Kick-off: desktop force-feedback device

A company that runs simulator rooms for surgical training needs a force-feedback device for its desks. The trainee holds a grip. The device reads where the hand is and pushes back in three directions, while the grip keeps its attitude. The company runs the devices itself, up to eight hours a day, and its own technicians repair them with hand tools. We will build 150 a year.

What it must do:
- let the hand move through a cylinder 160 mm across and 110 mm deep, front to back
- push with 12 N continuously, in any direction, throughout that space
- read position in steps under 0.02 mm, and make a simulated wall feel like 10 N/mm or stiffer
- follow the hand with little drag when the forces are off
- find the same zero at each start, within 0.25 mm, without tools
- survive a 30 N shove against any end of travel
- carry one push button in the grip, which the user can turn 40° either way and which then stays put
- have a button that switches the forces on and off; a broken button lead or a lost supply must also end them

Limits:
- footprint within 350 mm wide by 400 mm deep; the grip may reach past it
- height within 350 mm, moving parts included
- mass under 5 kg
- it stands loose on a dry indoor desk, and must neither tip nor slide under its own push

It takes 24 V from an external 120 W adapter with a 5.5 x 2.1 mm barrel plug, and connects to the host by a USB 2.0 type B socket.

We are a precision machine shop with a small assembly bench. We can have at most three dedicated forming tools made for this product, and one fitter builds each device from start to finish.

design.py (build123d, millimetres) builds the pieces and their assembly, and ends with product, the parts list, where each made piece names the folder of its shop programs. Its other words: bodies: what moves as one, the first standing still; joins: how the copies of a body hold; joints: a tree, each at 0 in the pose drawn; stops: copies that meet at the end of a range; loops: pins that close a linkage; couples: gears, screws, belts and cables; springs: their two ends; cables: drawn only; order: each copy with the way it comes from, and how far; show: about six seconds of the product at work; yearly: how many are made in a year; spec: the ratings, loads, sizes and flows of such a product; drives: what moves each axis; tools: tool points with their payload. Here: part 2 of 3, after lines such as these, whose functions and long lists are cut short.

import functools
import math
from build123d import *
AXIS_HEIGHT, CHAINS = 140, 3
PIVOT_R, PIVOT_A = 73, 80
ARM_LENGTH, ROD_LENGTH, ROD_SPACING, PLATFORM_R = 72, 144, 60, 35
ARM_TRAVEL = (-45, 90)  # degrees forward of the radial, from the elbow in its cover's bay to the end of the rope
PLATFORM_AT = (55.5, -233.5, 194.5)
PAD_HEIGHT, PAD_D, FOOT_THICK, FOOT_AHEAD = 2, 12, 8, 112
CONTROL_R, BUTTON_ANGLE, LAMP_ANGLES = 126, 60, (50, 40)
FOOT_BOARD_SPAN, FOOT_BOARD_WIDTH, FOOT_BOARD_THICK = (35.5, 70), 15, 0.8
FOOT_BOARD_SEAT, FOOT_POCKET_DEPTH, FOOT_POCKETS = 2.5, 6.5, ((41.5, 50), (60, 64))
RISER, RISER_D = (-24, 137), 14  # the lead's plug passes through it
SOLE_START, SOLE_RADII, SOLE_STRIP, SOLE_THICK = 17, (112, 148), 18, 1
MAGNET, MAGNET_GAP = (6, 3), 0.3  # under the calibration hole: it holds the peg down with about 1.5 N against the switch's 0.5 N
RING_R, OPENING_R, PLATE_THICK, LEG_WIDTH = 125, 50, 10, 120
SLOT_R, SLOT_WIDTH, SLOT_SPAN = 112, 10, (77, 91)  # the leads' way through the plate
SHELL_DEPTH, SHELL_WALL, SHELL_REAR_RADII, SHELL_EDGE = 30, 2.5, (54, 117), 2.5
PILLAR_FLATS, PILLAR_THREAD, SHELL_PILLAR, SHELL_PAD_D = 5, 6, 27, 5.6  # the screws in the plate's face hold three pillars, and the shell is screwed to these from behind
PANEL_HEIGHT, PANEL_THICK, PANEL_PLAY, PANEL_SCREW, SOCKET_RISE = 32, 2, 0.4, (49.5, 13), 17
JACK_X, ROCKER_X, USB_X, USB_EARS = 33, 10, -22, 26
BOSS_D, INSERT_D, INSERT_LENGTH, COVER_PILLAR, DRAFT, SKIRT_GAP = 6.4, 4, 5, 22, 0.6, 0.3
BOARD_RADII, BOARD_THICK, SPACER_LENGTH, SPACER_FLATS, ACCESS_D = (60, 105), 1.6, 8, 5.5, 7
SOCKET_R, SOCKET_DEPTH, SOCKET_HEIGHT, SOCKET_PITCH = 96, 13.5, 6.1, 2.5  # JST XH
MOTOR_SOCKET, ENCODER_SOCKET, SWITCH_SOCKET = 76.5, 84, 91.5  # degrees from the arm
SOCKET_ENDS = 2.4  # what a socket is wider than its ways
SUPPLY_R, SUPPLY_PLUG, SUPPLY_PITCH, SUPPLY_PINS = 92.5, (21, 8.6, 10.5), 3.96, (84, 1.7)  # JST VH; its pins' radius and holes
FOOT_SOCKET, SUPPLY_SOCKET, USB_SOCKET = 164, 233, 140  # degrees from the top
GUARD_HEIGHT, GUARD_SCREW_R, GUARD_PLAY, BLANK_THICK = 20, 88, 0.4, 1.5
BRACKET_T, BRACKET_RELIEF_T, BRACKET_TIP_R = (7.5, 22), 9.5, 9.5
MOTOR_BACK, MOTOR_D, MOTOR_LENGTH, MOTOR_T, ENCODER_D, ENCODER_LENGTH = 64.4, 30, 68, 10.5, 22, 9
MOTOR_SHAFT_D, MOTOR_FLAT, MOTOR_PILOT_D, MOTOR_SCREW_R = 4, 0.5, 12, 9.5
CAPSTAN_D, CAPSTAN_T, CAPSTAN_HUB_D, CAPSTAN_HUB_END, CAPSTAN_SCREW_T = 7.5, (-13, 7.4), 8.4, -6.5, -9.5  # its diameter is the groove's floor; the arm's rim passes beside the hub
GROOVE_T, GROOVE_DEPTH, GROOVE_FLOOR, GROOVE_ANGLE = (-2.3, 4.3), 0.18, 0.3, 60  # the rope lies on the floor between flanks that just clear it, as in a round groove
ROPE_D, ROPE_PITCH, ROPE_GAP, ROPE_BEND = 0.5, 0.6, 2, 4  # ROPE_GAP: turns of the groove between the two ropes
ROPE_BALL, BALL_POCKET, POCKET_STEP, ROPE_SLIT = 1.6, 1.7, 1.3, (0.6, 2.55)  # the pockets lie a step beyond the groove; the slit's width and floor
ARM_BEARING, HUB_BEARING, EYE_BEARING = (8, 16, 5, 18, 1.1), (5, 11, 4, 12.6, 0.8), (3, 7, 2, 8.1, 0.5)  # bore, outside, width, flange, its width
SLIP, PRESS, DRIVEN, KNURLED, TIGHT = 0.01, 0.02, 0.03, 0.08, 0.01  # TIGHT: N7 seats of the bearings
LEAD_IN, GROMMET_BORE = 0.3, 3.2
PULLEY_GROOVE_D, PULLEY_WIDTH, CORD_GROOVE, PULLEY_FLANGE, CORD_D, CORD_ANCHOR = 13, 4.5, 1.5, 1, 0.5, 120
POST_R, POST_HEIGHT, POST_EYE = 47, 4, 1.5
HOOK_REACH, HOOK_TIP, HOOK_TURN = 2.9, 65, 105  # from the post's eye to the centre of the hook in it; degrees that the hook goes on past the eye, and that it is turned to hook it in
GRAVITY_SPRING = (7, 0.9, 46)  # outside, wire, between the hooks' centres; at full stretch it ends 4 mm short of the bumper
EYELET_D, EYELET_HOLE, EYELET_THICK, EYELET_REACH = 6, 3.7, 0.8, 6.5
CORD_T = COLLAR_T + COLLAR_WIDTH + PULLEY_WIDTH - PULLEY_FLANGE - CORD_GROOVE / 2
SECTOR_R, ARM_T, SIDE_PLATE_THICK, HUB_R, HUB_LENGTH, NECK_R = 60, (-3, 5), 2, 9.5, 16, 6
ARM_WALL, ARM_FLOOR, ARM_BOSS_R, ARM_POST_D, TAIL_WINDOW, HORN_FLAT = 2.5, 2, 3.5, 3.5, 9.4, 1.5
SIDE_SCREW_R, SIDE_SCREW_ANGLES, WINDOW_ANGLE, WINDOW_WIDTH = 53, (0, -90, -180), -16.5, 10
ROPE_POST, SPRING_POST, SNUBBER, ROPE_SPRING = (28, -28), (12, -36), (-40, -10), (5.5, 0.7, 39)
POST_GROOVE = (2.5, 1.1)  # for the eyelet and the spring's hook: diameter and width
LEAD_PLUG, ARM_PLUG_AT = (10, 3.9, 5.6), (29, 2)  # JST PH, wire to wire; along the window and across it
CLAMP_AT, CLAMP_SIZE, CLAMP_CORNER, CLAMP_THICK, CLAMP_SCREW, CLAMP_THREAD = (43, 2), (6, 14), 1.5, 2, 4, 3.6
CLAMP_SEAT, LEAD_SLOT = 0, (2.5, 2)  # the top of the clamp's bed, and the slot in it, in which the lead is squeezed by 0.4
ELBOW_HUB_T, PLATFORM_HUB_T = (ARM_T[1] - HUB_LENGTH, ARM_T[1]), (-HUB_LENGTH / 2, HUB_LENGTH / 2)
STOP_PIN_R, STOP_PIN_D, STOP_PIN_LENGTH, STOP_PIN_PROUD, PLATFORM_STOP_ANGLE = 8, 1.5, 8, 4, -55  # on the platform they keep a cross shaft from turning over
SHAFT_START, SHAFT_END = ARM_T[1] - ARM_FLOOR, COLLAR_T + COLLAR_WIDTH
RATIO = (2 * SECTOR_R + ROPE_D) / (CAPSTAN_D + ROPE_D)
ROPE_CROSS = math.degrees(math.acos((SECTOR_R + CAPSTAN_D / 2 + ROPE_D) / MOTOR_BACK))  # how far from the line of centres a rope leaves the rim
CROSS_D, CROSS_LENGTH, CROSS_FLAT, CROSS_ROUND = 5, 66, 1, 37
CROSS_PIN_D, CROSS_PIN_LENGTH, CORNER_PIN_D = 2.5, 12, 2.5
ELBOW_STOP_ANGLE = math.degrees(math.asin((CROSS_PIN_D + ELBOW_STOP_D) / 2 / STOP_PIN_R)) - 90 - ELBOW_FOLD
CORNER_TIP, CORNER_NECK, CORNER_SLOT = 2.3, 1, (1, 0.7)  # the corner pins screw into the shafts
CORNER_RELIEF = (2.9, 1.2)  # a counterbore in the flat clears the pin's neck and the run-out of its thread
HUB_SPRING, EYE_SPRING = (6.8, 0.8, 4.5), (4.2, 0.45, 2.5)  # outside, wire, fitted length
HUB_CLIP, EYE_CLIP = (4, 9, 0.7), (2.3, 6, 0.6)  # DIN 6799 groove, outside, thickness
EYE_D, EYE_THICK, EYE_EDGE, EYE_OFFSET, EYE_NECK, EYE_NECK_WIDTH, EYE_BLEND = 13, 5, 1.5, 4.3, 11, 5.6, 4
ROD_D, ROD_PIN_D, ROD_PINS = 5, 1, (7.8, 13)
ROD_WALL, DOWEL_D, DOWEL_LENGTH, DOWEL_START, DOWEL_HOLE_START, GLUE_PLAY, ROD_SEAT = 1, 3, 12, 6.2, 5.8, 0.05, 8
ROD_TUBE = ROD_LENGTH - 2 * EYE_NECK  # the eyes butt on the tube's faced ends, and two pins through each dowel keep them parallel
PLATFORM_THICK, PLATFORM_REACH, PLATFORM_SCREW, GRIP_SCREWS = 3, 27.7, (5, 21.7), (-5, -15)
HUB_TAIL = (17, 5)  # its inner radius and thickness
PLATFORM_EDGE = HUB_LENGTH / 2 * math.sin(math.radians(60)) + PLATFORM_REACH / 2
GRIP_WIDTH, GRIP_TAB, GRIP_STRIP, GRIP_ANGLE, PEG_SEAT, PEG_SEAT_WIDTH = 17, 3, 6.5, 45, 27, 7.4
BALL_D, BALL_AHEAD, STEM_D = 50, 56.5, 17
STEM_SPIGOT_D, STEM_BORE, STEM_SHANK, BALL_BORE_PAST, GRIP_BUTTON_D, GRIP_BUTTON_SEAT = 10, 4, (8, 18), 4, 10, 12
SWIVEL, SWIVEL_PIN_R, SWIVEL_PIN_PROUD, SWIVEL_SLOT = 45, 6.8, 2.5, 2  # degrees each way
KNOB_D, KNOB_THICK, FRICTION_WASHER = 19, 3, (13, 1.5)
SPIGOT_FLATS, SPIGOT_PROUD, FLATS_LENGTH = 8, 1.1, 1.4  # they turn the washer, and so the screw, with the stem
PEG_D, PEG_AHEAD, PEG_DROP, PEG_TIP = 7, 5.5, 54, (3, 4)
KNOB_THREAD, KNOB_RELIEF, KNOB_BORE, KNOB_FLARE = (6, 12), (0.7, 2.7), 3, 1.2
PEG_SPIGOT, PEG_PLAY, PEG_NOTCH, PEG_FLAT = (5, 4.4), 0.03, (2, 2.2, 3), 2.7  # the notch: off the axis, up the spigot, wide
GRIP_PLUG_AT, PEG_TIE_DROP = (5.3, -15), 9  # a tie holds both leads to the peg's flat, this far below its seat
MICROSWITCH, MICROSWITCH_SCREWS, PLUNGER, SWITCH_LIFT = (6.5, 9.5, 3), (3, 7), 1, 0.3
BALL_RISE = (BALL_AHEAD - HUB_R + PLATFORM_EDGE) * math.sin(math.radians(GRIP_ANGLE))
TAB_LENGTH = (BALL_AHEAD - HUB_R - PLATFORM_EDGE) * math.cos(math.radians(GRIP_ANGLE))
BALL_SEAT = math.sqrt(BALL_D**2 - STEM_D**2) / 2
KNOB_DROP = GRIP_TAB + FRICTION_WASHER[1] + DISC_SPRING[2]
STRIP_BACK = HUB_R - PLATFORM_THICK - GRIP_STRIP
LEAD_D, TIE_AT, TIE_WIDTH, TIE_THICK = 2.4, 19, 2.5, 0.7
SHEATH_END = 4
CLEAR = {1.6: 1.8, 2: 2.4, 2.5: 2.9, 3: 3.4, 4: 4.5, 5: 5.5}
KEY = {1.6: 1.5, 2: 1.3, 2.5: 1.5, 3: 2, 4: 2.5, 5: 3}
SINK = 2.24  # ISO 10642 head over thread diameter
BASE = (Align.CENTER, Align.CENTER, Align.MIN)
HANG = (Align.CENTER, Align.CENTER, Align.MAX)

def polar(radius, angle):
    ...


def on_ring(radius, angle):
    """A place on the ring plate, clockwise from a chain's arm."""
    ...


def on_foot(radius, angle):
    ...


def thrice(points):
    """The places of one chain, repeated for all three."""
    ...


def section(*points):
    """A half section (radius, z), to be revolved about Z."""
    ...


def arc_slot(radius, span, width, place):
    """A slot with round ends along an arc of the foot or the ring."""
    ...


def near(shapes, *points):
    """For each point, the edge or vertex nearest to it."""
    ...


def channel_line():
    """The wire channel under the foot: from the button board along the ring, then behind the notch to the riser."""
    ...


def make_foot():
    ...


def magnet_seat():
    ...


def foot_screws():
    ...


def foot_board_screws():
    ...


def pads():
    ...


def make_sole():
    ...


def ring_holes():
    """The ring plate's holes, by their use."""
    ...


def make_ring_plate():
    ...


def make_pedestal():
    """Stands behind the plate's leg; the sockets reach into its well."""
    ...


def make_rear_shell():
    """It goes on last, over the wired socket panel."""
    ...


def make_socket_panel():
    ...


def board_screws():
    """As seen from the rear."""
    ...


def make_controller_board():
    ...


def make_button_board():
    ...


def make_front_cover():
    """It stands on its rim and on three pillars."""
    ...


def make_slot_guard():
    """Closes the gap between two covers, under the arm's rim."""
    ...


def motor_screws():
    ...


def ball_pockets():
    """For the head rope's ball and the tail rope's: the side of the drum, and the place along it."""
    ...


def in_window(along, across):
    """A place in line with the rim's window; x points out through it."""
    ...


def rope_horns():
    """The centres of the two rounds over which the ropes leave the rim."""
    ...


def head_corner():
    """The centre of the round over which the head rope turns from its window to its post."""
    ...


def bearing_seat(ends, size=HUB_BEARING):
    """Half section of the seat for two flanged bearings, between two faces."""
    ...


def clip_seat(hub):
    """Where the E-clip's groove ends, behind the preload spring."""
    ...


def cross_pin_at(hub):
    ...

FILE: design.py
def cross_shaft_section(hub):
    r, end, top = (CROSS_D - SLIP) / 2, CROSS_LENGTH / 2, clip_seat(hub) + 0.05
    foot = top - HUB_CLIP[2] - 0.05
    return [(0, -end), (r - 0.3, -end), (r, 0.3 - end), (r, foot), (HUB_CLIP[0] / 2, foot), (HUB_CLIP[0] / 2, top), (r, top), (r, end - 0.3), (r - 0.3, end), (0, end)]


def cross_shaft(hub):
    """Along z, with its flats toward +y."""
    with BuildPart() as shaft:
        revolve(section(*cross_shaft_section(hub)), Axis.Z)
        with Locations(*((0, CROSS_FLAT, side * (CROSS_ROUND / 2 + 10)) for side in (-1, 1))):
            Box(2 * CROSS_D, CROSS_D, 20, align=(Align.CENTER, Align.MIN, Align.CENTER), mode=Mode.SUBTRACT)
        for z, d in ((-ROD_SPACING / 2, CORNER_PIN_D), (cross_pin_at(hub), CROSS_PIN_D - PRESS), (ROD_SPACING / 2, CORNER_PIN_D)):
            with Locations(Pos(0, 0, z) * Rot(90, 0, 0)):
                Cylinder(d / 2, 2 * CROSS_D, mode=Mode.SUBTRACT)
        with Locations(*(Pos(0, CROSS_FLAT, side * ROD_SPACING / 2) * Rot(90, 0, 0) for side in (-1, 1))):
            Cylinder(CORNER_RELIEF[0] / 2, CORNER_RELIEF[1], align=BASE, mode=Mode.SUBTRACT)
    return shaft.part


def make_elbow_shaft():
    return cross_shaft(ELBOW_HUB_T)


def make_platform_shaft():
    return cross_shaft(PLATFORM_HUB_T)


def corner_pin_section():
    """From the cross shaft's axis: the threaded end, a collar, the journal and the clip's groove."""
    screw, r, collar = CORNER_PIN_D / 2, (EYE_BEARING[0] - SLIP) / 2, EYE_THICK / 2 - EYE_OFFSET
    top = -EYE_OFFSET - EYE_THICK / 2 - EYE_SPRING[2] + 0.05
    foot = top - EYE_CLIP[2] - 0.05
    return [(0, CORNER_TIP), (screw - 0.3, CORNER_TIP), (screw, CORNER_TIP - 0.3), (screw, -CROSS_FLAT), (2, -CROSS_FLAT), (2, collar), (r, collar), (r, top), (EYE_CLIP[0] / 2, top), (EYE_CLIP[0] / 2, foot),
            (r, foot), (r, foot - 0.9), (r - 0.3, foot - 1.2), (0, foot - 1.2)]


def make_corner_pin():
    with BuildPart() as pin:
        revolve(section(*corner_pin_section()), Axis.Z)
        with Locations((0, 0, corner_pin_section()[-1][1])):
            Box(EYE_BEARING[0], *CORNER_SLOT, align=BASE, mode=Mode.SUBTRACT)
    return pin.part


def eye_outline():
    with BuildSketch() as outline:
        Circle(EYE_D / 2)
        Rectangle(EYE_NECK, EYE_NECK_WIDTH, align=(Align.MIN, Align.CENTER))
        fillet(outline.vertices().filter_by(lambda v: 1 < v.X < EYE_NECK - 1 and abs(v.Y) > 1), EYE_BLEND)
    return outline.sketch


def make_rod_eye():
    half = EYE_THICK / 2
    with BuildPart() as eye:
        extrude(eye_outline(), half, both=True)
        fillet(eye.edges().filter_by(lambda e: abs((e @ 0.5).Z) > half - 0.01 and (e @ 0.5).X < EYE_NECK - 0.01), EYE_EDGE)
        revolve(bearing_seat((-half, half), EYE_BEARING), Axis.Z, mode=Mode.SUBTRACT)
        with Locations(Pos(EYE_NECK, 0, 0) * Rot(0, 90, 0)):
            CounterSinkHole((DOWEL_D + GLUE_PLAY) / 2, DOWEL_D / 2 + LEAD_IN, EYE_NECK - DOWEL_HOLE_START, 90)
        with Locations((ROD_PINS[0], 0, 0)):
            Hole(ROD_PIN_D / 2)
    return eye.part


def make_rod():
    """A tube along x, between the necks of its two eyes."""
    with BuildPart() as rod:
        with BuildSketch(Plane.YZ):
            Circle(ROD_D / 2)
            Circle(ROD_D / 2 - ROD_WALL, mode=Mode.SUBTRACT)
        extrude(amount=ROD_TUBE / 2, both=True)
        with Locations(*(Pos(side * ROD_TUBE / 2, 0, 0) * Rot(0, side * 90, 0) for side in (-1, 1))):
            CounterSinkHole((DOWEL_D + GLUE_PLAY) / 2, DOWEL_D / 2 + LEAD_IN, ROD_SEAT, 90)
        with Locations(*((side * (ROD_LENGTH / 2 - ROD_PINS[1]), 0, 0) for side in (-1, 1))):
            Hole(ROD_PIN_D / 2)
    return rod.part


def make_rod_dowel():
    with BuildPart() as dowel:
        add(make_dowel(DOWEL_D, DOWEL_LENGTH))
        with Locations(*(Pos(0, 0, x - DOWEL_START) * Rot(0, 90, 0) for x in ROD_PINS)):
            Hole(ROD_PIN_D / 2)
    return dowel.part


# ---------------------------------------------------------------- platform and grip
def platform_outline():
    with BuildSketch() as outline:
        Polygon(*thrice([(HUB_LENGTH / 2, PLATFORM_REACH), (-HUB_LENGTH / 2, PLATFORM_REACH)]), align=None)
    return outline.sketch


def platform_screws():
    return thrice([(side * PLATFORM_SCREW[0], PLATFORM_SCREW[1]) for side in (-1, 1)]) + [(0, v) for v in GRIP_SCREWS]


def make_platform_plate():
    with BuildPart() as plate:
        extrude(platform_outline(), -PLATFORM_THICK)
        chamfer(plate.edges().group_by(Axis.Z)[-1], 0.4)
        with Locations(*platform_screws()):
            CounterSinkHole(2.7 / 2, SINK * 2.5 / 2, counter_sink_angle=90)
    return plate.part


def platform_hub_outline():
    """About its shaft: the ring, a shoulder that meets the plate's edge, and the tail behind the plate."""
    step, seat = PLATFORM_REACH - PLATFORM_R, HUB_R - PLATFORM_THICK
    with BuildSketch() as outline:
        Circle(HUB_R)
        Rectangle(-step, HUB_R, align=(Align.MAX, Align.MIN))
        with Locations((0, seat)):
            Rectangle(PLATFORM_R - HUB_TAIL[0], HUB_TAIL[1], align=(Align.MAX, Align.MAX))
        fillet(near(outline.vertices(), (-HUB_R, seat - HUB_TAIL[1])), 2.2)
    return outline.sketch


def make_platform_hub():
    with BuildPart() as hub:
        extrude(platform_hub_outline(), HUB_LENGTH / 2, both=True)
        revolve(bearing_seat(PLATFORM_HUB_T), Axis.Z, mode=Mode.SUBTRACT)
        with Locations(*(Pos(PLATFORM_SCREW[1] - PLATFORM_R, HUB_R, side * PLATFORM_SCREW[0]) * Rot(90, 0, 0) for side in (-1, 1))):
            Cylinder(2.5 / 2, HUB_R, align=BASE, mode=Mode.SUBTRACT)
        with Locations((*polar(STOP_PIN_R, PLATFORM_STOP_ANGLE), PLATFORM_HUB_T[1])):
            Cylinder(STOP_PIN_D / 2, STOP_PIN_LENGTH - STOP_PIN_PROUD + 1, align=HANG, mode=Mode.SUBTRACT)
    return hub.part


def stem_seat():
    """In the platform's frame: on the slanted tab, z up the stem, y toward the tab's root."""
    return Pos(0, -PLATFORM_EDGE, HUB_R) * Rot(GRIP_ANGLE - 90, 0, 0) * Pos(0, -TAB_LENGTH, 0)


def grip_side_outline():
    """The grip bracket from the side, as (up, forward): the strip behind the plate, the peg's seat and the tab."""
    seat, back = HUB_R - PLATFORM_THICK, STRIP_BACK
    tab = lambda along, below: tuple((stem_seat() * Pos(0, along, -below)).position)[1:]
    heel = TAB_LENGTH - (PEG_SEAT - PLATFORM_EDGE) / math.sin(math.radians(GRIP_ANGLE)) + GRIP_TAB
    with BuildSketch() as outline:
        Polygon((0, back), (0, seat), (-PLATFORM_EDGE, seat), (-PLATFORM_EDGE, HUB_R), tab(-GRIP_WIDTH, 0), tab(-GRIP_WIDTH, GRIP_TAB), tab(heel, GRIP_TAB), (-PEG_SEAT, back), align=None)
        fillet(near(outline.vertices(), tab(heel, GRIP_TAB)), 2.2)
    return outline.sketch


def swivel_slot():
    """The stem's pin runs in it, and stops at its ends."""
    spare = math.degrees((SWIVEL_SLOT - STOP_PIN_D) / 2 / SWIVEL_PIN_R)
    return arc_slot(SWIVEL_PIN_R, (spare - SWIVEL, SWIVEL - spare), SWIVEL_SLOT, on_ring)


def make_grip_bracket():
    with BuildPart() as bracket:
        extrude(Plane.YZ * grip_side_outline(), GRIP_WIDTH / 2, both=True)
        with BuildSketch(Plane(stem_seat())):
            Rectangle(2 * GRIP_WIDTH, 2 * GRIP_WIDTH, align=(Align.CENTER, Align.MAX))
            Circle(GRIP_WIDTH / 2, mode=Mode.SUBTRACT)
        extrude(amount=2 * GRIP_TAB, both=True, mode=Mode.SUBTRACT)
        with Locations(stem_seat()):
            Cylinder(STEM_SPIGOT_D / 2, GRIP_TAB, align=HANG, mode=Mode.SUBTRACT)
            with Locations(*((side * (PEG_SEAT_WIDTH + GRIP_WIDTH) / 2, TAB_LENGTH, -GRIP_TAB) for side in (-1, 1))):
                Box(GRIP_WIDTH, 2 * TAB_LENGTH, GRIP_WIDTH, align=HANG, mode=Mode.SUBTRACT)
        extrude(stem_seat() * swivel_slot(), GRIP_TAB, dir=-Plane(stem_seat()).z_dir, mode=Mode.SUBTRACT)
        with Locations(*((0, v, 0) for v in GRIP_SCREWS)):
            Cylinder(2.5 / 2, HUB_R, align=BASE, mode=Mode.SUBTRACT)
        with Locations(Pos(0, -PEG_SEAT, PEG_AHEAD) * Rot(-90, 0, 0)):
            Cylinder(PEG_SPIGOT[0] / 2, PEG_SPIGOT[1] + 0.8, align=BASE, mode=Mode.SUBTRACT)
        with Locations((0, PEG_NOTCH[1] - PEG_SEAT, STRIP_BACK)):
            Cylinder(2.5 / 2, PEG_AHEAD - STRIP_BACK, align=BASE, mode=Mode.SUBTRACT)
    return bracket.part


def stem_section():
    """From the spigot that turns in the tab to the shank, which is knurled for the ball."""
    r, spigot, low, seat = STEM_D / 2, (STEM_SPIGOT_D - 0.05) / 2, -GRIP_TAB - SPIGOT_PROUD, BALL_RISE - BALL_SEAT
    shank, top, bore, nut = (STEM_SHANK[0] + KNURLED) / 2, seat + STEM_SHANK[1], STEM_BORE / 2, KNOB_THREAD[0] / 2
    return [(nut, low), (spigot - 0.3, low), (spigot, low + 0.3), (spigot, 0), (r - 0.3, 0), (r, 0.3), (r, seat), (shank, seat), (shank, top - 1.5), (shank - 0.5, top), (bore, top), (bore, low + 13), (nut, low + 13)]


def make_stem():
    with BuildPart() as stem:
        revolve(section(*stem_section()), Axis.Z)
        with Locations((0, SWIVEL_PIN_R)):
            Cylinder(STOP_PIN_D / 2, STOP_PIN_LENGTH - SWIVEL_PIN_PROUD + 1, align=BASE, mode=Mode.SUBTRACT)
        with Locations(*((side * (SPIGOT_FLATS + STEM_SPIGOT_D) / 2, 0, -GRIP_TAB - SPIGOT_PROUD) for side in (-1, 1))):
            Box(STEM_SPIGOT_D, STEM_SPIGOT_D, FLATS_LENGTH, align=BASE, mode=Mode.SUBTRACT)
    return stem.part


def friction_washer_outline():
    with BuildSketch() as hole:
        Circle(STEM_SPIGOT_D / 2 + 0.1)
        Rectangle(SPIGOT_FLATS + 0.15, 2 * STEM_SPIGOT_D, mode=Mode.INTERSECT)
    with BuildSketch() as outline:
        Circle(FRICTION_WASHER[0] / 2)
        add(hole.sketch, mode=Mode.SUBTRACT)
    return outline.sketch


def make_friction_washer():
    """Only this washer and the stem rub on the tab, so a twist of the ball can't undo the knurled screw."""
    with BuildPart() as washer:
        extrude(friction_washer_outline(), FRICTION_WASHER[1])
    return washer.part


def make_ball():
    """The stem is pressed in from -z; the button sits in the side that faces the device."""
    r = BALL_D / 2
    with BuildPart() as ball:
        Sphere(r)
        split(bisect_by=Plane.XY.offset(-BALL_SEAT))
        with Locations((0, 0, -BALL_SEAT)):
            Cylinder(STEM_SHANK[0] / 2, BALL_SEAT + BALL_BORE_PAST, align=BASE, mode=Mode.SUBTRACT)
        with Locations(Rot(-90, 0, 0)):
            Cylinder(GRIP_BUTTON_D / 2 - 1.5, r, align=BASE, mode=Mode.SUBTRACT)
            with Locations((0, 0, GRIP_BUTTON_SEAT)):
                Cylinder(GRIP_BUTTON_D / 2, r, align=BASE, mode=Mode.SUBTRACT)
    return ball.part


def knob_section():
    """From the face that bears on the disc spring; the button's lead runs through it and leaves by a flared mouth."""
    r, (thread, length), bore, (collar, relief) = KNOB_D / 2, KNOB_THREAD, KNOB_BORE / 2, KNOB_RELIEF
    return [(bore + KNOB_FLARE, -KNOB_THICK), (r - 0.4, -KNOB_THICK), (r, 0.4 - KNOB_THICK), (r, -0.4), (r - 0.4, 0), (thread / 2, 0), (thread / 2, collar), (2.3, collar), (2.3, relief), (thread / 2, relief),
            (thread / 2, length - 0.7), (thread / 2 - 0.7, length), (bore, length), (bore, KNOB_FLARE - KNOB_THICK)]


def make_knurled_screw():
    with BuildPart() as knob:
        revolve(section(*knob_section()), Axis.Z)
    return knob.part


def peg_section():
    r, tip, spigot, drop = PEG_D / 2, (PEG_TIP[0] - 0.05) / 2, (PEG_SPIGOT[0] - PEG_PLAY) / 2, PEG_SEAT - PEG_DROP
    return [(0, drop - PEG_TIP[1]), (tip - 0.4, drop - PEG_TIP[1]), (tip, drop - PEG_TIP[1] + 0.4), (tip, drop), (r - 0.3, drop), (r, drop + 0.3), (r, 0), (spigot, 0), (spigot, PEG_SPIGOT[1] - 0.3), (spigot - 0.3, PEG_SPIGOT[1]), (0, PEG_SPIGOT[1])]


def make_peg():
    """The calibration peg. Its flat, toward +y, takes the microswitch and the two tied leads; a set screw in the spigot's notch holds and clocks it."""
    drop, (off, up, wide) = PEG_SEAT - PEG_DROP, PEG_NOTCH
    with BuildPart() as peg:
        revolve(section(*peg_section()), Axis.Z)
        with Locations((0, PEG_FLAT, drop)):
            Box(PEG_D, PEG_D, -drop, align=(Align.CENTER, Align.MIN, Align.MIN), mode=Mode.SUBTRACT)
        with Locations((0, off, up)):
            Box(PEG_D, PEG_D, wide, align=(Align.CENTER, Align.MIN, Align.CENTER), mode=Mode.SUBTRACT)
        with Locations(*(Pos(0, PEG_FLAT, drop + SWITCH_LIFT + z) * Rot(-90, 0, 0) for z in MICROSWITCH_SCREWS)):
            Cylinder(1.6 / 2, 3.8, align=HANG, mode=Mode.SUBTRACT)
    return peg.part


def coil(outside, wire, length):
    with BuildPart() as spring:
        Cylinder(outside / 2, length, align=BASE)
        Hole(outside / 2 - wire)
    return spring.part


def make_hub_spring():
    return coil(*HUB_SPRING)


def make_eye_spring():
    return coil(*EYE_SPRING)


# ---------------------------------------------------------------- bought parts
def screw(head, length, d, key, top, sunk):
    """A shank toward -z under a head, given as points (radius, z), with a hexagon socket."""
    with BuildPart() as body:
        revolve(section((0, -length), (d * 0.39, -length), (d / 2, d * 0.11 - length), *head, (0, top)), Axis.Z)
        with BuildSketch(Plane.XY.offset(top)):
            RegularPolygon(key / 2, 6, major_radius=False)
        extrude(amount=-sunk, mode=Mode.SUBTRACT)
    return body.part


def make_countersunk_screw(d, length):
    return screw([(d / 2, -(SINK - 1) * d / 2), (SINK * d / 2, 0)], length, d, KEY[d], 0, 0.44 * d)


def make_cap_screw(d, length):
    r = {1.6: 3, 2.5: 4.5, 3: 5.5, 4: 7}[d] / 2
    return screw([(d / 2, 0), (r, 0), (r, 0.9 * d), (r - 0.1 * d, d)], length, d, {1.6: 1.5, 2.5: 2, 3: 2.5, 4: 3}[d], d, 0.55 * d)


def make_button_screw(d, length):
    return screw([(d / 2, 0), (0.95 * d, 0), (0.95 * d, 0.1 * d), (0.75 * d, 0.38 * d), (0.42 * d, 0.55 * d)], length, d, KEY[d], 0.55 * d, 0.35 * d)


def make_pan_screw(d, length):
    return screw([(d / 2, 0), (d, 0), (d, 0.36 * d), (0.6 * d, 0.8 * d)], length, d, KEY[d], 0.8 * d, 0.45 * d)


def make_set_screw(d, length):
    return screw([(d / 2, 0)], length, d, d / 2, 0, min(0.39 * length, 2))


def sleeve(bore, outside, length):
    with BuildPart() as tube:
        Cylinder(outside / 2, length, align=BASE)
        Hole(bore / 2)
    return tube.part


def make_dowel(d, length):
    with BuildPart() as dowel:
        Cylinder(d / 2, length, align=BASE)
        chamfer(dowel.edges().filter_by(GeomType.CIRCLE), d / 10)
    return dowel.part


def make_spring_pin(d, length):
    """A slotted pin, as it sits in its hole."""
    with BuildPart() as pin:
        add(make_dowel(d + 0.04, length))
        Hole(d * 0.3)
        Box(d, d / 10, length, align=(Align.MIN, Align.CENTER, Align.MIN), mode=Mode.SUBTRACT)
    return pin.part


def make_insert():
    with BuildPart() as insert:
        Cylinder(INSERT_D / 2, INSERT_LENGTH, align=HANG)
        Hole(3 / 2)
    return insert.part


def make_e_clip(groove, outside, thick):
    """Open toward +x."""
    with BuildPart() as clip:
        with BuildSketch():
            Circle(outside / 2)
            Circle(groove / 2, mode=Mode.SUBTRACT)
            Rectangle(outside, groove * 0.84, align=(Align.MIN, Align.CENTER), mode=Mode.SUBTRACT)
        extrude(amount=thick)
    return clip.part


def raceway(bore, outside, width, play):
    race, crest, half = bore / 2 + (outside - bore) * 0.17 + play, bore / 2 + (outside - bore) * 0.33 + play, width * 0.22 + play
    return race, [(race, width / 2 - half), (crest, width / 2 - half), (crest, width / 2 + half), (race, width / 2 + half)]


def make_outer_ring(bore, outside, width, flange, deep):
    """Of a flanged bearing, with its shields; the flange's face is at z = 0."""
    (race, groove), shield = raceway(bore, outside, width, 0.03), outside / 2 - (outside - bore) * 0.1
    with BuildPart() as outer:
        revolve(section((race, width), *groove[::-1], (race, 0.2), (shield, 0.2), (shield, 0), (flange / 2, 0), (flange / 2, deep), (outside / 2, deep), (outside / 2, width)), Axis.Z)
    return outer.part


def make_inner_ring(bore, outside, width, flange, deep):
    race, balls = raceway(bore, outside, width, 0)
    with BuildPart() as inner:
        revolve(section((bore / 2, 0), (race, 0), *balls, (race, width), (bore / 2, width)), Axis.Z)
    return inner.part


def make_motor():
    """Its face is at z = 0, its shaft points to -z."""
    r, pilot, bore = MOTOR_D / 2, MOTOR_PILOT_D / 2 - 0.02, MOTOR_SHAFT_D / 2 + 0.05
    with BuildPart() as case:
        revolve(section((bore, -1.5), (pilot, -1.5), (pilot, 0), (r - 0.5, 0), (r, 0.5), (r, MOTOR_LENGTH), (bore, MOTOR_LENGTH), (bore, MOTOR_LENGTH - 5), (r - 3, MOTOR_LENGTH - 5), (r - 3, 6), (bore, 6)), Axis.Z)
        with Locations(*((x, y + MOTOR_BACK) for x, y in motor_screws())):
            Cylinder(2.5 / 2, 4.5, align=BASE, mode=Mode.SUBTRACT)
    return case.part


def make_motor_rotor():
    r, cup, end = MOTOR_SHAFT_D / 2, MOTOR_D / 2 - 3.5, CAPSTAN_T[0] + 1 - MOTOR_T
    with BuildPart() as rotor:
        revolve(section((0, end), (r - 0.3, end), (r, end + 0.3), (r, 6.05), (cup, 6.05), (cup, MOTOR_LENGTH - 5.05), (r, MOTOR_LENGTH - 5.05), (r, MOTOR_LENGTH + 6), (0, MOTOR_LENGTH + 6)), Axis.Z)
        with Locations((r - MOTOR_FLAT, 0, end)):
            Box(1, 4, 6, align=(Align.MIN, Align.CENTER, Align.MIN), mode=Mode.SUBTRACT)
    return rotor.part


def make_encoder():
    with BuildPart() as encoder:
        Cylinder(ENCODER_D / 2, ENCODER_LENGTH, align=BASE)
        chamfer(encoder.edges().sort_by(Axis.Z)[-1], 0.8)
        Cylinder(MOTOR_SHAFT_D / 2 + 0.1, 7, align=BASE, mode=Mode.SUBTRACT)
    return encoder.part


def make_tension_spring(outside, wire, span):
    """Along x between the centres of its hooks; the first lies flat, the second stands upright."""
    hook = (outside - wire) / 2
    with BuildPart() as spring:
        with Locations(Pos(span / 2, 0, 0) * Rot(0, 90, 0)):
            Cylinder(outside / 2, span - 2 * hook)
            Cylinder(outside / 2 - wire, span - 2 * hook - 2 * wire, mode=Mode.SUBTRACT)
        with Locations(Pos(0, 0, 0), Pos(span, 0, 0) * Rot(90, 0, 0)):
            Torus(hook, wire / 2)
    return spring.part


def make_gravity_spring():
    """Its first hook is open, to go into the post's eye."""
    outside, hook = GRAVITY_SPRING[0], hook_radius(GRAVITY_SPRING)
    with BuildPart() as spring:
        add(make_tension_spring(*GRAVITY_SPRING))
        with BuildSketch():
            Polygon((0, 0), polar(outside, 180 + HOOK_TIP), (hook, -outside), (hook, 0), align=None)
        extrude(amount=outside, both=True, mode=Mode.SUBTRACT)
    return spring.part


def make_eyelet():
    """A crimped eye for the rope, which leaves toward +x."""
    with BuildPart() as eyelet:
        Cylinder(EYELET_D / 2, EYELET_THICK)
        with Locations(Pos(EYELET_D / 2 - 0.4, 0, 0) * Rot(0, 90, 0)):
            Cylinder(0.8, EYELET_REACH - EYELET_D / 2 + 0.4, align=BASE)
        Hole(EYELET_HOLE / 2)
    return eyelet.part


def make_rope_ball():
    """Swaged on the rope, which runs along z."""
    with BuildPart() as ball:
        Sphere(ROPE_BALL / 2)
        Hole(ROPE_D / 2)
    return ball.part


def make_pad():
    with BuildPart() as pad:
        Cone(PAD_D / 2 - 1, PAD_D / 2, PAD_HEIGHT, align=HANG)
    return pad.part


def make_spacer(flats, length, stud=True):
    """A hexagon pillar, tapped at the top; it has a stud below, or is tapped right through."""
    with BuildPart() as spacer:
        with BuildSketch():
            RegularPolygon(flats / 2, 6, major_radius=False)
        extrude(amount=length)
        if stud:
            Cylinder(3 / 2, PILLAR_THREAD, align=HANG)
        with Locations((0, 0, length)):
            Hole(3 / 2, PILLAR_THREAD if stud else length)
    return spacer.part


def make_socket(length, width, height):
    # A side-entry header and its keyed plug, whose lead leaves toward +x, as one piece
    with BuildPart() as socket:
        with Locations((-1, 0)):
            Box(length - 2, width, height, align=BASE)
        with Locations((1, 0, height / 2)):
            Box(length - 2, width - 1.6, height - 2)
    return socket.part


def make_lead_plug():
    # A keyed wire-to-wire socket and its plug, which pulls out toward +x, as one piece
    length, thick, width = LEAD_PLUG
    with BuildPart() as plug:
        with Locations((-1, 0)):
            Box(length - 2, thick, width)
        with Locations((1, 0)):
            Box(length - 2, thick - 0.8, width - 1.4)
    return plug.part


def make_magnet():
    with BuildPart() as magnet:
        Cylinder(MAGNET[0] / 2, MAGNET[1], align=BASE)
    return magnet.part


def make_force_button():
    high = FOOT_THICK - FOOT_BOARD_SEAT - 0.3
    with BuildPart() as button:
        Box(6, 6, 3.4, align=BASE)
        revolve(section((0, 3.4), (1.75, 3.4), (1.75, 3.9), (3.8, 3.9), (3.8, high - 0.7), (3, high - 0.25), (0, high)), Axis.Z)
    return button.part


def make_lamp():
    with BuildPart() as lamp:
        Cylinder(3 / 2, 5.3, align=BASE)
        fillet(lamp.edges().sort_by(Axis.Z)[-1], 1.3)
        Cylinder(3.8 / 2, 1, align=BASE)
    return lamp.part


def make_jack():
    with BuildPart() as jack:
        revolve(section((0, -13), (3.25, -13), (3.25, -8), (4, -8), (4, 0), (5, 0), (5, 2), (2.85, 2), (2.85, -7), (1, -7), (1, 1), (0, 1)), Axis.Z)
    return jack.part


def make_jack_nut():
    with BuildPart() as nut:
        with BuildSketch():
            RegularPolygon(13 / 2, 6, major_radius=False)
            Circle(8 / 2, mode=Mode.SUBTRACT)
        extrude(amount=4)
    return nut.part


def make_rocker():
    with BuildPart() as rocker:
        Box(19, 12.7, 11, align=HANG)
        Box(21, 15, 2, align=BASE)
        with BuildSketch(Plane.XZ):
            Polygon((-8.3, 2), (8.3, 2), (8.3, 5.1), (-8.3, 3.1), align=None)
        extrude(amount=5, both=True)
        with Locations(*((side * 3.5, 0, -11) for side in (-1, 1))):
            Box(0.8, 4.8, 6.1, align=HANG)
    return rocker.part

def make_usb_socket():
    with BuildPart() as usb:
        Box(12, 11, PANEL_THICK, align=BASE)
        Box(16, 14, 13, align=HANG)
        with BuildSketch():
            SlotCenterToCenter(USB_EARS, 8)
            with Locations(*((side * USB_EARS / 2, 0) for side in (-1, 1))):
                Circle(3 / 2, mode=Mode.SUBTRACT)
        extrude(amount=-5)
        with BuildSketch(Plane.XY.offset(PANEL_THICK)):
            Rectangle(8.5, 7.8)
            Rectangle(5.6, 3.2, mode=Mode.SUBTRACT)
        extrude(amount=-9, mode=Mode.SUBTRACT)
    return usb.part


def make_grip_button():
    """A barb behind its face is pressed into the ball."""
    r, high = GRIP_BUTTON_D / 2, BALL_D / 2 - GRIP_BUTTON_SEAT
    with BuildPart() as button:
        revolve(section((0, 0), (r - 0.3, 0), (r - 0.3, high - 2.6), (r + KNURLED / 2, high - 2.2), (r + KNURLED / 2, high - 0.6), (r - 1, high - 0.4), (r - 1, high), (0, high + 0.3)), Axis.Z)
    return button.part


def make_microswitch():
    """Its back is at y = 0; the plunger points down."""
    width, high, thick = MICROSWITCH
    with BuildPart() as switch:
        Box(width, thick, high, align=(Align.CENTER, Align.MIN, Align.MIN))
        with Locations((0, thick / 2, 0)):
            Cylinder(0.8, PLUNGER, align=HANG)
        with Locations(*(Pos(0, 0, z) * Rot(90, 0, 0) for z in MICROSWITCH_SCREWS)):
            Hole(CLEAR[1.6] / 2)
    return switch.part


def make_cable_tie(d, leads):
    """Round a rod or peg of that diameter, which runs along z, and its leads, which lie toward +x."""
    with BuildSketch() as inside:
        Circle(d / 2)
        with Locations(*leads):
            Circle(LEAD_D / 2 + 0.1)
        make_hull()
    with BuildPart() as tie:
        with BuildSketch():
            offset(inside.sketch, TIE_THICK)
            with Locations((leads[0][0] + LEAD_D / 2 + 1.9, 0)):
                Rectangle(3, 3.5)
            add(inside.sketch, mode=Mode.SUBTRACT)
        extrude(amount=TIE_WIDTH / 2, both=True)
    return tie.part


# ---------------------------------------------------------------- where everything stands
FLIP, X, Y, Z, DOWN = Rot(180, 0, 0), (1, 0, 0), (0, 1, 0), (0, 0, 1), (0, 0, -1)
FOOT = Pos(0, -FOOT_AHEAD, PAD_HEIGHT)
HOUSING = Pos(0, 0, AXIS_HEIGHT) * Rot(90, 0, 0)  # x across, y up, z forward
REAR = HOUSING * Pos(0, 0, -PLATE_THICK)
BOARD = REAR * Pos(0, 0, -SPACER_LENGTH) * Rot(0, 180, 0)
PEDESTAL = Pos(0, PLATE_THICK, PAD_HEIGHT + FOOT_THICK)
PANEL = PEDESTAL * Pos(0, SHELL_DEPTH, 0) * Rot(90, 0, 0) * Rot(0, 180, 0)
SIDEWAYS = Plane((0, 0, 0), x_dir=Y, z_dir=X).location  # x along r, y along a, z along t
PLATFORM = Pos(PLATFORM_AT) * Rot(90, 0, 0)
STEM = PLATFORM * stem_seat()
BALL = STEM * Pos(0, 0, BALL_RISE)
PEG = PLATFORM * Pos(0, -PEG_SEAT, PEG_AHEAD) * Rot(-90, 0, 0)
SWITCH = PEG * Pos(0, PEG_FLAT, PEG_SEAT - PEG_DROP + SWITCH_LIFT)
TURNS = [Rot(0, 0, 360 / CHAINS * k) for k in range(CHAINS)]  # the upper chain, the lower left, the lower right
CHAIN = [HOUSING * turn for turn in TURNS]
PIVOT = [chain * SIDEWAYS * Pos(PIVOT_R, PIVOT_A) for chain in CHAIN]
MOTOR = [pivot * Pos(0, -MOTOR_BACK) for pivot in PIVOT]
HUB = [PLATFORM * turn * SIDEWAYS * Pos(PLATFORM_R, 0) for turn in TURNS]


def point(place, *at):
    return list((place * Pos(*at)).position)


def way(place, *along):
    return list((place * Pos(Vector(*along).normalized())).position - place.position)


def angles(k, centre=PLATFORM_AT):
    """Chain k with the platform's centre there: the arm's angle, the parallelogram's heading and its swing."""
    u, v, w = (PIVOT[k].inverse() * Pos(Vector(centre) - Vector(PLATFORM_AT)) * HUB[k]).position
    span = math.hypot(u, v)
    arm = math.atan2(v, u) - math.acos((ARM_LENGTH**2 + span**2 + w**2 - ROD_LENGTH**2) / (2 * ARM_LENGTH * span))
    heading = math.atan2(v - ARM_LENGTH * math.sin(arm), u - ARM_LENGTH * math.cos(arm))
    return math.degrees(arm), math.degrees(heading), math.degrees(math.asin(w / ROD_LENGTH))


def tracks(angle):
    """The t at which the head rope and the tail rope cross between rim and capstan, with the arm at that angle. Over the travel they stay 1.4 inside the arm's own rim."""
    middle, half = sum(ARM_T) / 2 + (angle - sum(ARM_TRAVEL) / 2) * RATIO * ROPE_PITCH / 360, ROPE_PITCH * (ROPE_GAP / 2 + ROPE_CROSS / 360)
    return middle + half, middle - half


ANGLE, HEADING, SWING = zip(*(angles(k) for k in range(CHAINS)))
ARM = [PIVOT[k] * Rot(0, 0, ANGLE[k]) for k in range(CHAINS)]
ROTOR = [MOTOR[k] * Rot(0, 0, (ROPE_CROSS - 360 * (tracks(ANGLE[k])[0] - GROOVE_T[0]) / ROPE_PITCH) % 360) for k in range(CHAINS)]
ELBOW = [ARM[k] * Pos(ARM_LENGTH, 0) * Rot(0, 0, HEADING[k] - ANGLE[k]) for k in range(CHAINS)]
WRIST = [HUB[k] * Rot(0, 0, HEADING[k]) for k in range(CHAINS)]
CROSS = [(shaft, ELBOW_HUB_T) for shaft in ELBOW] + [(shaft, PLATFORM_HUB_T) for shaft in WRIST]
CORNER = [shaft * Pos(0, 0, side * ROD_SPACING / 2) * Rot(90, 0, 0) for shaft, _ in CROSS for side in (-1, 1)]
ROD = [CORNER[n] * Pos(0, 0, -EYE_OFFSET) * Rot(0, 0, SWING[n // 2]) for n in range(2 * CHAINS)]
EYE = ROD + [rod * Pos(ROD_LENGTH, 0) * Rot(0, 0, 180) for rod in ROD]


def both_ends(place, low, high):
    """Two flanged bearings, one in each end of a bore."""
    return [place * Pos(0, 0, low), place * Pos(0, 0, high) * FLIP]


ARM_BEARINGS = [b for pivot in PIVOT for b in both_ends(pivot, BRACKET_RELIEF_T - ARM_BEARING[4], BRACKET_T[1] + ARM_BEARING[4])]
HUB_BEARINGS = [b for shaft, hub in CROSS for b in both_ends(shaft, *hub)]
EYE_BEARINGS = [b for eye in EYE for b in both_ends(eye, -EYE_THICK / 2, EYE_THICK / 2)]
ELBOW_STOPS = [arm * Pos(ARM_LENGTH, 0, ELBOW_HUB_T[1]) * Pos(*polar(STOP_PIN_R, ELBOW_STOP_ANGLE)) for arm in ARM]
STOP_PINS = [hub * Pos(*polar(STOP_PIN_R, PLATFORM_STOP_ANGLE), PLATFORM_HUB_T[1]) for hub in HUB]


def hook_radius(spring):
    return (spring[0] - spring[1]) / 2


def eyelet_on(place, spring):
    """The eyelet that hangs in a tension spring's far hook."""
    return place * Pos(spring[2] + hook_radius(spring) - spring[1] / 2 + EYELET_HOLE / 2 - 0.03, 0)


def toward(start, centre, radius):
    """The heading from start that passes a round at that radius, with its centre on the left; on the right, if the radius is negative."""
    run = Vector(centre) - Vector(start)
    return math.degrees(math.atan2(run.Y, run.X) - math.asin(radius / run.length))


CORD_R, HORN_R = (PULLEY_GROOVE_D + CORD_D) / 2, ROPE_BEND + ROPE_D / 2
POST_AT = (POST_R - PIVOT_R, POST_HEIGHT - PIVOT_A)
CORD_TANGENT = toward(POST_AT, (0, 0), CORD_R) - 90
BALANCER = PIVOT[0] * Pos(*POST_AT, CORD_T) * Rot(0, 0, CORD_TANGENT + 90) * Pos(HOOK_REACH, 0) * Rot(90, 0, 0)  # the post's eye keeps the far hook flat
TAIL_CORNER = (ARM_BOSS_R - SIDE_SCREW_R - ROPE_BEND, TAIL_WINDOW - ROPE_BEND)
HEAD_ANGLE, SPRING_ANGLE = toward(ROPE_POST, head_corner().position, -HORN_R), toward(SPRING_POST, SNUBBER, HORN_R)
EYELET_SHIFT, HOOK_SHIFT = (EYELET_HOLE - POST_GROOVE[0]) / 2, (ROPE_SPRING[0] - POST_GROOVE[0]) / 2 - ROPE_SPRING[1]
ANCHOR = [arm * Pos(*ROPE_POST) * Rot(0, 0, HEAD_ANGLE) * Pos(EYELET_SHIFT, 0) for arm in ARM]
TENSIONER = [arm * Pos(*SPRING_POST) * Rot(0, 0, SPRING_ANGLE) * Pos(HOOK_SHIFT, 0) for arm in ARM]
ROPE_BALLS = [rotor * Pos(side * (MOTOR_SHAFT_D + ROPE_BALL) / 2, 0, t) * Rot(-90, 0, 0) for rotor in ROTOR for side, t in ball_pockets()]

# Leads: the chain, the rod that carries it, and the side of the rod on which it lies, which is turned away from the covers' boxes
CARRIED = [(1, 2, -75), (2, 5, 60)]
TIES = [ROD[n] * Pos(x, 0) * Rot(lie, 0, 0) * Rot(0, 90, 0) for _, n, lie in CARRIED for x in (TIE_AT, ROD_LENGTH - TIE_AT)]
ARM_PLUGS = [ARM[k] * in_window(*ARM_PLUG_AT) * Pos(0, 0, ARM_T[1] - ARM_FLOOR - LEAD_PLUG[2] / 2) for k, _, _ in CARRIED]
CLAMPS = [ARM[k] * in_window(*CLAMP_AT) * Pos(0, 0, CLAMP_SEAT - CLAMP_THICK) for k, _, _ in CARRIED]
PEG_TIE = PEG * Pos(0, 0, -PEG_TIE_DROP) * Rot(0, 0, 90)
PEG_LEADS = [(PEG_FLAT + LEAD_D / 2, side * LEAD_D / 2) for side in (1, -1)]
GRIP_PLUG = PLATFORM * Pos(*GRIP_PLUG_AT, STRIP_BACK - LEAD_PLUG[1] / 2) * Rot(-90, 0, 0) * Rot(0, -90, 0)


def socket_at(angle, k=0, radius=SOCKET_R):
    return BOARD * Rot(0, 0, 90 + angle - 360 / CHAINS * k) * Pos(radius, 0, BOARD_THICK)


TWO_WAY = [*(socket_at(MOTOR_SOCKET, k) for k in range(CHAINS)), *(socket_at(SWITCH_SOCKET, k) for k, _, _ in CARRIED)]
SUPPLY = socket_at(SUPPLY_SOCKET, radius=SUPPLY_R)
FOUR_WAY = [*(socket_at(ENCODER_SOCKET, k) for k in range(CHAINS)), socket_at(FOOT_SOCKET), socket_at(USB_SOCKET)]
BUTTON_BOARD = FOOT * Pos(0, 0, FOOT_BOARD_SEAT - FOOT_BOARD_THICK)
PANEL_FACE = PANEL * Pos(0, SOCKET_RISE, PANEL_THICK)


# ---------------------------------------------------------------- ropes and leads
def via(body, place, at, along):
    return [body, point(place, *at), way(place, *along)]


def round_about(body, place, radius, start, end, steps, z=(0, 0)):
    """Points along an arc about the place's z axis."""
    sense = math.copysign(90, end - start)
    marks = [(start + (end - start) * i / steps, z[0] + (z[1] - z[0]) * i / steps) for i in range(steps + 1)]
    return [via(body, place, (*polar(radius, a), h), polar(1, a + sense)) for a, h in marks]


def on_capstan(k, i):
    """The head rope (0) or the tail rope (1), from where it meets the capstan: along the groove, over the plain drum and through the slit to its ball."""
    rotor, (side, pocket), t, end = f"rotor {k + 1}", ball_pockets()[i], tracks(ANGLE[k])[i], GROOVE_T[1 - i]
    drum, ball = (CAPSTAN_D + ROPE_D) / 2, (MOTOR_SHAFT_D + ROPE_BALL) / 2
    turns, mouth = (end - t) / ROPE_PITCH, 270 - math.degrees(math.acos(ball / drum))
    groove = round_about(rotor, ROTOR[k], drum, 90 - 360 * turns, 90, math.ceil(6 * abs(turns)), (t, end))
    plain = round_about(rotor, ROTOR[k], drum, 90, 90 + side * mouth, 4, (end, pocket))
    return [*groove, *plain[1:], via(rotor, ROTOR[k], (side * ball, 0, pocket), Y)]


def head_rope(k):
    """From its post, out through the window beside the elbow, and along the rim to the capstan."""
    arm, start, meets, t = f"arm {k + 1}", rope_horns()[0][1], ROPE_CROSS - 90 - ANGLE[k], tracks(ARM_TRAVEL[0])[0]
    corner = round_about(arm, ARM[k] * Pos(head_corner().position), HORN_R, HEAD_ANGLE + 90, WINDOW_ANGLE + 90, 1, (t, t))
    horn = round_about(arm, ARM[k] * Pos(*polar(*rope_horns()[0])), HORN_R, WINDOW_ANGLE + 90, start, 2, (t, t))
    rim = round_about(arm, ARM[k], SECTOR_R + ROPE_D / 2, start, meets, math.ceil((start - meets) / 20), (t, tracks(ANGLE[k])[0]))
    return [via(arm, ANCHOR[k], (EYELET_REACH, 0), X), *corner, *horn[:-1], *rim, *on_capstan(k, 0)]


def tail_rope(k):
    """From its spring, round the snubber, out through the tail's window, and along the rim to the capstan."""
    arm, start, meets, t = f"arm {k + 1}", rope_horns()[1][1], -ROPE_CROSS - 90 - ANGLE[k], tracks(ARM_TRAVEL[1])[1]
    leaves = toward(SNUBBER, TAIL_CORNER, 0) - 90
    snubber = round_about(arm, ARM[k] * Pos(*SNUBBER), HORN_R, SPRING_ANGLE - 90, leaves + 360, 6, (0, t / 2))
    corner = round_about(arm, ARM[k] * Pos(*TAIL_CORNER), HORN_R, leaves, 90, 1, (t, t))
    horn = round_about(arm, ARM[k] * Pos(*polar(*rope_horns()[1])), HORN_R, 90, start + 360, 2, (t, t))
    rim = round_about(arm, ARM[k], SECTOR_R + ROPE_D / 2, start, meets, math.ceil((meets - start) / 20), (t, tracks(ANGLE[k])[1]))
    return [via(arm, eyelet_on(TENSIONER[k], ROPE_SPRING), (EYELET_REACH, 0), X), *snubber, *corner, *horn[:-1], *rim, *on_capstan(k, 1)]


def cord():
    """From the gravity spring round the pulley."""
    return [via("frame", BALANCER, (GRAVITY_SPRING[2] + hook_radius(GRAVITY_SPRING), 0), X), *round_about("arm 1", ARM[0], CORD_R, CORD_TANGENT - ANGLE[0], CORD_ANCHOR, 4, (CORD_T, CORD_T))]


def to_socket(k, angle, radius):
    """Back through the plate's slot and into a socket on the controller."""
    turn = CHAIN[k] * Rot(0, 0, 90 - angle)
    plug = socket_at(angle, k)
    return [via("frame", turn, (radius, 0, 0), (0, 0, -1)), via("frame", turn, (radius, 0, -13), (0, 0, -1)), via("frame", plug, (SOCKET_DEPTH / 2, 0, SOCKET_HEIGHT / 2), (-1, 0, 0))]


def along_rim(k, angle, radius, height):
    return via("frame", CHAIN[k], (*on_ring(radius, angle), height), on_ring(1, angle + 90))


def motor_lead(k):
    end = MOTOR_T + MOTOR_LENGTH + ENCODER_LENGTH
    return [via("frame", MOTOR[k], (-7, -4, end), Z), along_rim(k, 66, 110, 11), *to_socket(k, MOTOR_SOCKET, SLOT_R)]


def encoder_lead(k):
    end = MOTOR_T + MOTOR_LENGTH + ENCODER_LENGTH
    return [via("frame", MOTOR[k], (-2, 3, end), Z), along_rim(k, 65, 114, 17), along_rim(k, ENCODER_SOCKET - 7, 113, 14), *to_socket(k, ENCODER_SOCKET, SLOT_R)]


def plug_end(body, plug, side, sense):
    """Where a lead meets a wire-to-wire plug (side 1) or its socket (-1), and whether it runs toward +x there."""
    return via(body, plug, (side * LEAD_PLUG[0] / 2, 0), (sense, 0, 0))


def along_rod(i):
    """Between its ties, in a loop to the arm's window, and through the clamp to its plug."""
    k, n, lie = CARRIED[i]
    rod, arm, side, off, t = f"rod {n + 1}", f"arm {k + 1}", ROD[n] * Rot(lie, 0, 0), -(ROD_D + LEAD_D) / 2, n % 2 * 2 - 1
    return [via(rod, side, (ROD_LENGTH - TIE_AT, 0, off), (-1, 0, 0)), via(rod, side, (TIE_AT, 0, off), (-1, 0, 0)), via(rod, ROD[n], (-4, t * 4, -6), (-1, -t * 0.7, 0.1)),
            via(arm, ARM[k], (68, -12.5, t * 14.5), (0.1, -0.2, -t)), via(arm, ARM[k], (61, -16.5, t * 1.5), (-1, -0.1, -t * 0.5)),
            *(via(arm, CLAMPS[i], (end * CLAMP_SIZE[0] / 2, 0, CLAMP_THICK + LEAD_SLOT[1] / 2), (-1, 0, 0)) for end in (1, -1)), plug_end(arm, ARM_PLUGS[i], 1, -1)]


def arm_lead(i):
    """From the socket in the arm, through its shaft, and past the motor to the controller."""
    k, end = CARRIED[i][0], SHAFT_END
    arm = f"arm {k + 1}"
    return [
        plug_end(arm, ARM_PLUGS[i], -1, -1), via(arm, ARM[k], (*polar(7, -20), -1.7), polar(1, 160)), via(arm, ARM[k], (0, 0, 5.3), Z),
        via("frame", PIVOT[k], (0, 0, end - 1.5), Z), via("frame", PIVOT[k], (-1, -7, end + 5.5), (-0.15, -1, 0)), via("frame", PIVOT[k], (-12, -40, end + 4.5), (-0.4, -1, 0)),
        via("frame", CHAIN[k], (45, 51, 17), (1, -0.2, -0.6)), via("frame", CHAIN[k], (*on_ring(SLOT_R - 12, SWITCH_SOCKET - 4), 11), on_ring(1, SWITCH_SOCKET + 35)),
        *to_socket(k, SWITCH_SOCKET, SLOT_R),
    ]


def rod_leads():
    """The two leads that flex. Each is clamped in its arm and tied to the peg, so that no bend or pull reaches a contact."""
    platform = lambda at, along: via("platform", PLATFORM, at, along)
    tied = lambda i, rise: via("platform", PEG_TIE, (*PEG_LEADS[i], rise), Z)
    return [
        [tied(0, -SHEATH_END), tied(0, TIE_WIDTH / 2), platform((-5.5, -25.5, -5), (-0.7, 0.2, -1)), platform((-13.5, -39.5, -15.5), (0, -1, 0.1)), *along_rod(0)],
        [plug_end("platform", GRIP_PLUG, 1, 1), platform((7.5, -4, -5.5), (0.7, 0.5, -1)), platform((12, -6, -12), (0.5, -1, -0.8)), platform((12.5, -22, -13), (0, -1, 0)), platform((3.5, -43.5, -2.5), (-0.6, 0.4, 1)),
         tied(1, -TIE_WIDTH / 2), tied(1, TIE_WIDTH / 2), platform((6.5, -23.5, -10.5), (0.6, -0.3, -1)), platform((10, -41.5, -14.5), (-0.3, -1, 0.5)), *along_rod(1)],
    ]


def switch_cores():
    """From the calibration switch's terminals to the end of its lead's sheath."""
    x, y = PEG_LEADS[0]
    return [[via("platform", SWITCH, (side * 1, MICROSWITCH[2] / 2, MICROSWITCH[1]), Z), via("platform", PEG_TIE, (x, y - side * 0.5, -SHEATH_END), Z)] for side in (-1, 1)]


def grip_cores():
    """The lead's two cores, from the button's terminals to the end of its sheath."""
    return [[via("grip", BALL, (side * 1.8, GRIP_BUTTON_SEAT, 0), (0, -1, 0)), via("grip", BALL, (side * 1.2, 4, 0), (0, -1, 0)), via("grip", BALL, (side * 0.5, 0, -SHEATH_END), DOWN)] for side in (-1, 1)]


def grip_lead():
    """Through the stem and the knurled screw, and past the peg to the socket behind the platform."""
    return [via("grip", BALL, (0, 0, -SHEATH_END), DOWN), via("grip", STEM, (0, 0, 0.5 - KNOB_DROP - KNOB_THICK), DOWN), via("platform", PLATFORM, (3.5, -43, 9.5), (0.7, 0.1, -1)),
            via("platform", PLATFORM, (6.5, -34.5, -0.5), (-0.1, 1, -0.5)), plug_end("platform", GRIP_PLUG, -1, 1)]


def foot_lead():
    """Up through the riser, and between the pedestal's web and the sockets to the controller."""
    line, low, plug = channel_line(), FOOT_BOARD_SEAT + 1.3, socket_at(FOOT_SOCKET)
    run = [via("frame", FOOT, (*tuple(line @ f)[:2], low), tuple(line % f)) for f in (i / 25 for i in range(24))]
    return run + [via("frame", FOOT, (RISER[0] + 1, RISER[1] - 2, low + 7), (0.4, -0.2, 1)), via("frame", PANEL_FACE, (10, -6, -21.5), (-1, 0, 0)), via("frame", PANEL_FACE, (-20, -4, -21.5), (-1, 0.2, 0)),
                  via("frame", plug, (SOCKET_DEPTH / 2, 0, SOCKET_HEIGHT / 2), (-1, 0, 0))]


def panel_leads():
    """Inlet to rocker switch, switch to controller, the return, and USB."""
    panel = lambda at, along: via("frame", PANEL_FACE, at, along)
    behind = lambda angle, radius, depth, sense: via("frame", REAR, (*on_ring(radius, angle), -depth), on_ring(sense, angle + 90))
    supply = lambda side: [*(behind(angle, 109 + side * 1.2, 21, 1) for angle in (203, 214, 224)), via("frame", SUPPLY, (SUPPLY_PLUG[0] / 2, side * SUPPLY_PITCH / 2, SUPPLY_PLUG[2] / 2), (-1, 0, 0))]
    return [
        (1.9, "red", [panel((JACK_X - 1.5, -1.5, -13), (-0.5, 0, -1)), panel((ROCKER_X + 12, -2, -16.5), (-1, 0, 0)), panel((ROCKER_X + 3.9, 0, -15.5), (-1, 0, 0))]),
        (1.9, "red", [panel((ROCKER_X - 3.5, 2.4, -15.5), Y), panel((ROCKER_X + 4, 11, -12.5), (1, 0.2, 0.1)), *supply(-1)]),
        (1.9, "black", [panel((JACK_X + 1.5, 1.5, -13), (0.3, 0.5, -1)), *supply(1)]),
        (2.4, "black", [panel((USB_X - 3, 2, -PANEL_THICK - 13), (-0.8, 0.3, -0.6)), behind(157, 111, 15, -1), behind(148, 112, 13, -1), via("frame", socket_at(USB_SOCKET), (SOCKET_DEPTH / 2, 0, SOCKET_HEIGHT / 2), (-1, 0, 0))]),
    ]


if __name__ == "__main__":
    sunk = functools.cache(make_countersunk_screw)
    clip_hub, clip_eye = make_e_clip(*HUB_CLIP), make_e_clip(*EYE_CLIP)
    holes, each = ring_holes(), lambda piece, places: [place * piece for place in places]
    assembly = Compound(children=[
        FOOT * make_foot(),  # Foot-1
        FOOT * Pos(0, 0, -SOLE_THICK) * make_sole(),  # Sole-1
        FOOT * Pos(*on_foot(CONTROL_R, 0), magnet_seat() - MAGNET[1]) * make_magnet(),  # Magnet-1
        *each(make_pad(), (FOOT * Pos(*p) for p in pads())),  # Pad
        BUTTON_BOARD * make_button_board(),  # Button board-1
        *each(make_pan_screw(2, 3), (BUTTON_BOARD * Pos(*p) * FLIP for p in foot_board_screws())),  # Button board screw
        FOOT * Rot(0, 0, -BUTTON_ANGLE) * Pos(0, -CONTROL_R, FOOT_BOARD_SEAT) * make_force_button(),  # Force button-1
        *each(make_lamp(), (FOOT * Pos(*on_foot(CONTROL_R, a), FOOT_BOARD_SEAT) for a in LAMP_ANGLES)),  # Lamp
        PEDESTAL * make_pedestal(),  # Pedestal-1
        *each(sunk(5, 20), (FOOT * Pos(*p) * FLIP for p in foot_screws())),  # Foot screw
        HOUSING * make_ring_plate(),  # Ring plate-1
        *each(sunk(4, 16), (HOUSING * Pos(*p) for p in holes["leg"])),  # Leg screw
        REAR * make_rear_shell(),  # Rear shell-1
        *each(sunk(3, 16), (HOUSING * Pos(*p) for p in holes["shell"])),  # Shell screw
        *each(make_spacer(PILLAR_FLATS, SHELL_PILLAR, stud=False), (REAR * Pos(*p) * FLIP for p in holes["shell"])),  # Shell pillar
        *each(sunk(3, 8), (REAR * Pos(*p, -SHELL_DEPTH) * FLIP for p in holes["shell"])),  # Rear screw
        *each(make_front_cover(), CHAIN),  # Front cover
        *each(make_insert(), (HOUSING * Pos(*p, COVER_PILLAR) * FLIP for p in holes["cover"])),  # Insert
        *each(make_spacer(PILLAR_FLATS, COVER_PILLAR), (HOUSING * Pos(*p, COVER_PILLAR) * FLIP for p in holes["cover"])),  # Cover pillar
        *each(make_cap_screw(3, 14), (REAR * Pos(*p) * FLIP for p in holes["cover"])),  # Cover screw
        *each(make_slot_guard(), CHAIN),  # Slot guard
        *each(make_button_screw(3, 8), [*(chain * Pos(0, GUARD_SCREW_R, 2.5) for chain in CHAIN)]),  # Guard screw
        PANEL * make_socket_panel(),  # Socket panel-1
        *each(make_button_screw(3, 8), (PANEL * Pos(side * PANEL_SCREW[0], PANEL_SCREW[1], PANEL_THICK) for side in (-1, 1))),  # Panel screw
        PANEL_FACE * Pos(JACK_X, 0) * make_jack(),  # Supply inlet-1
        PANEL_FACE * Pos(JACK_X, 0, -PANEL_THICK - 4) * make_jack_nut(),  # Inlet nut-1
        PANEL_FACE * Pos(ROCKER_X, 0) * make_rocker(),  # Power switch-1
        PANEL_FACE * Pos(USB_X, 0, -PANEL_THICK) * make_usb_socket(),  # USB socket-1
        BOARD * make_controller_board(),  # Controller board-1
        *each(make_spacer(SPACER_FLATS, SPACER_LENGTH), (BOARD * Pos(*p, -SPACER_LENGTH) for p in board_screws())),  # Spacer
        *each(make_button_screw(3, 6), [*(BOARD * Pos(*p, BOARD_THICK) for p in board_screws()), *(PANEL_FACE * Pos(USB_X + side * USB_EARS / 2, 0) for side in (-1, 1))]),  # Board screw
        *each(make_socket(SOCKET_DEPTH, 2 * SOCKET_PITCH + SOCKET_ENDS, SOCKET_HEIGHT), TWO_WAY),  # Two-way plug
        *each(make_socket(SOCKET_DEPTH, 4 * SOCKET_PITCH + SOCKET_ENDS, SOCKET_HEIGHT), FOUR_WAY),  # Four-way plug
        SUPPLY * make_socket(*SUPPLY_PLUG),  # Supply plug-1
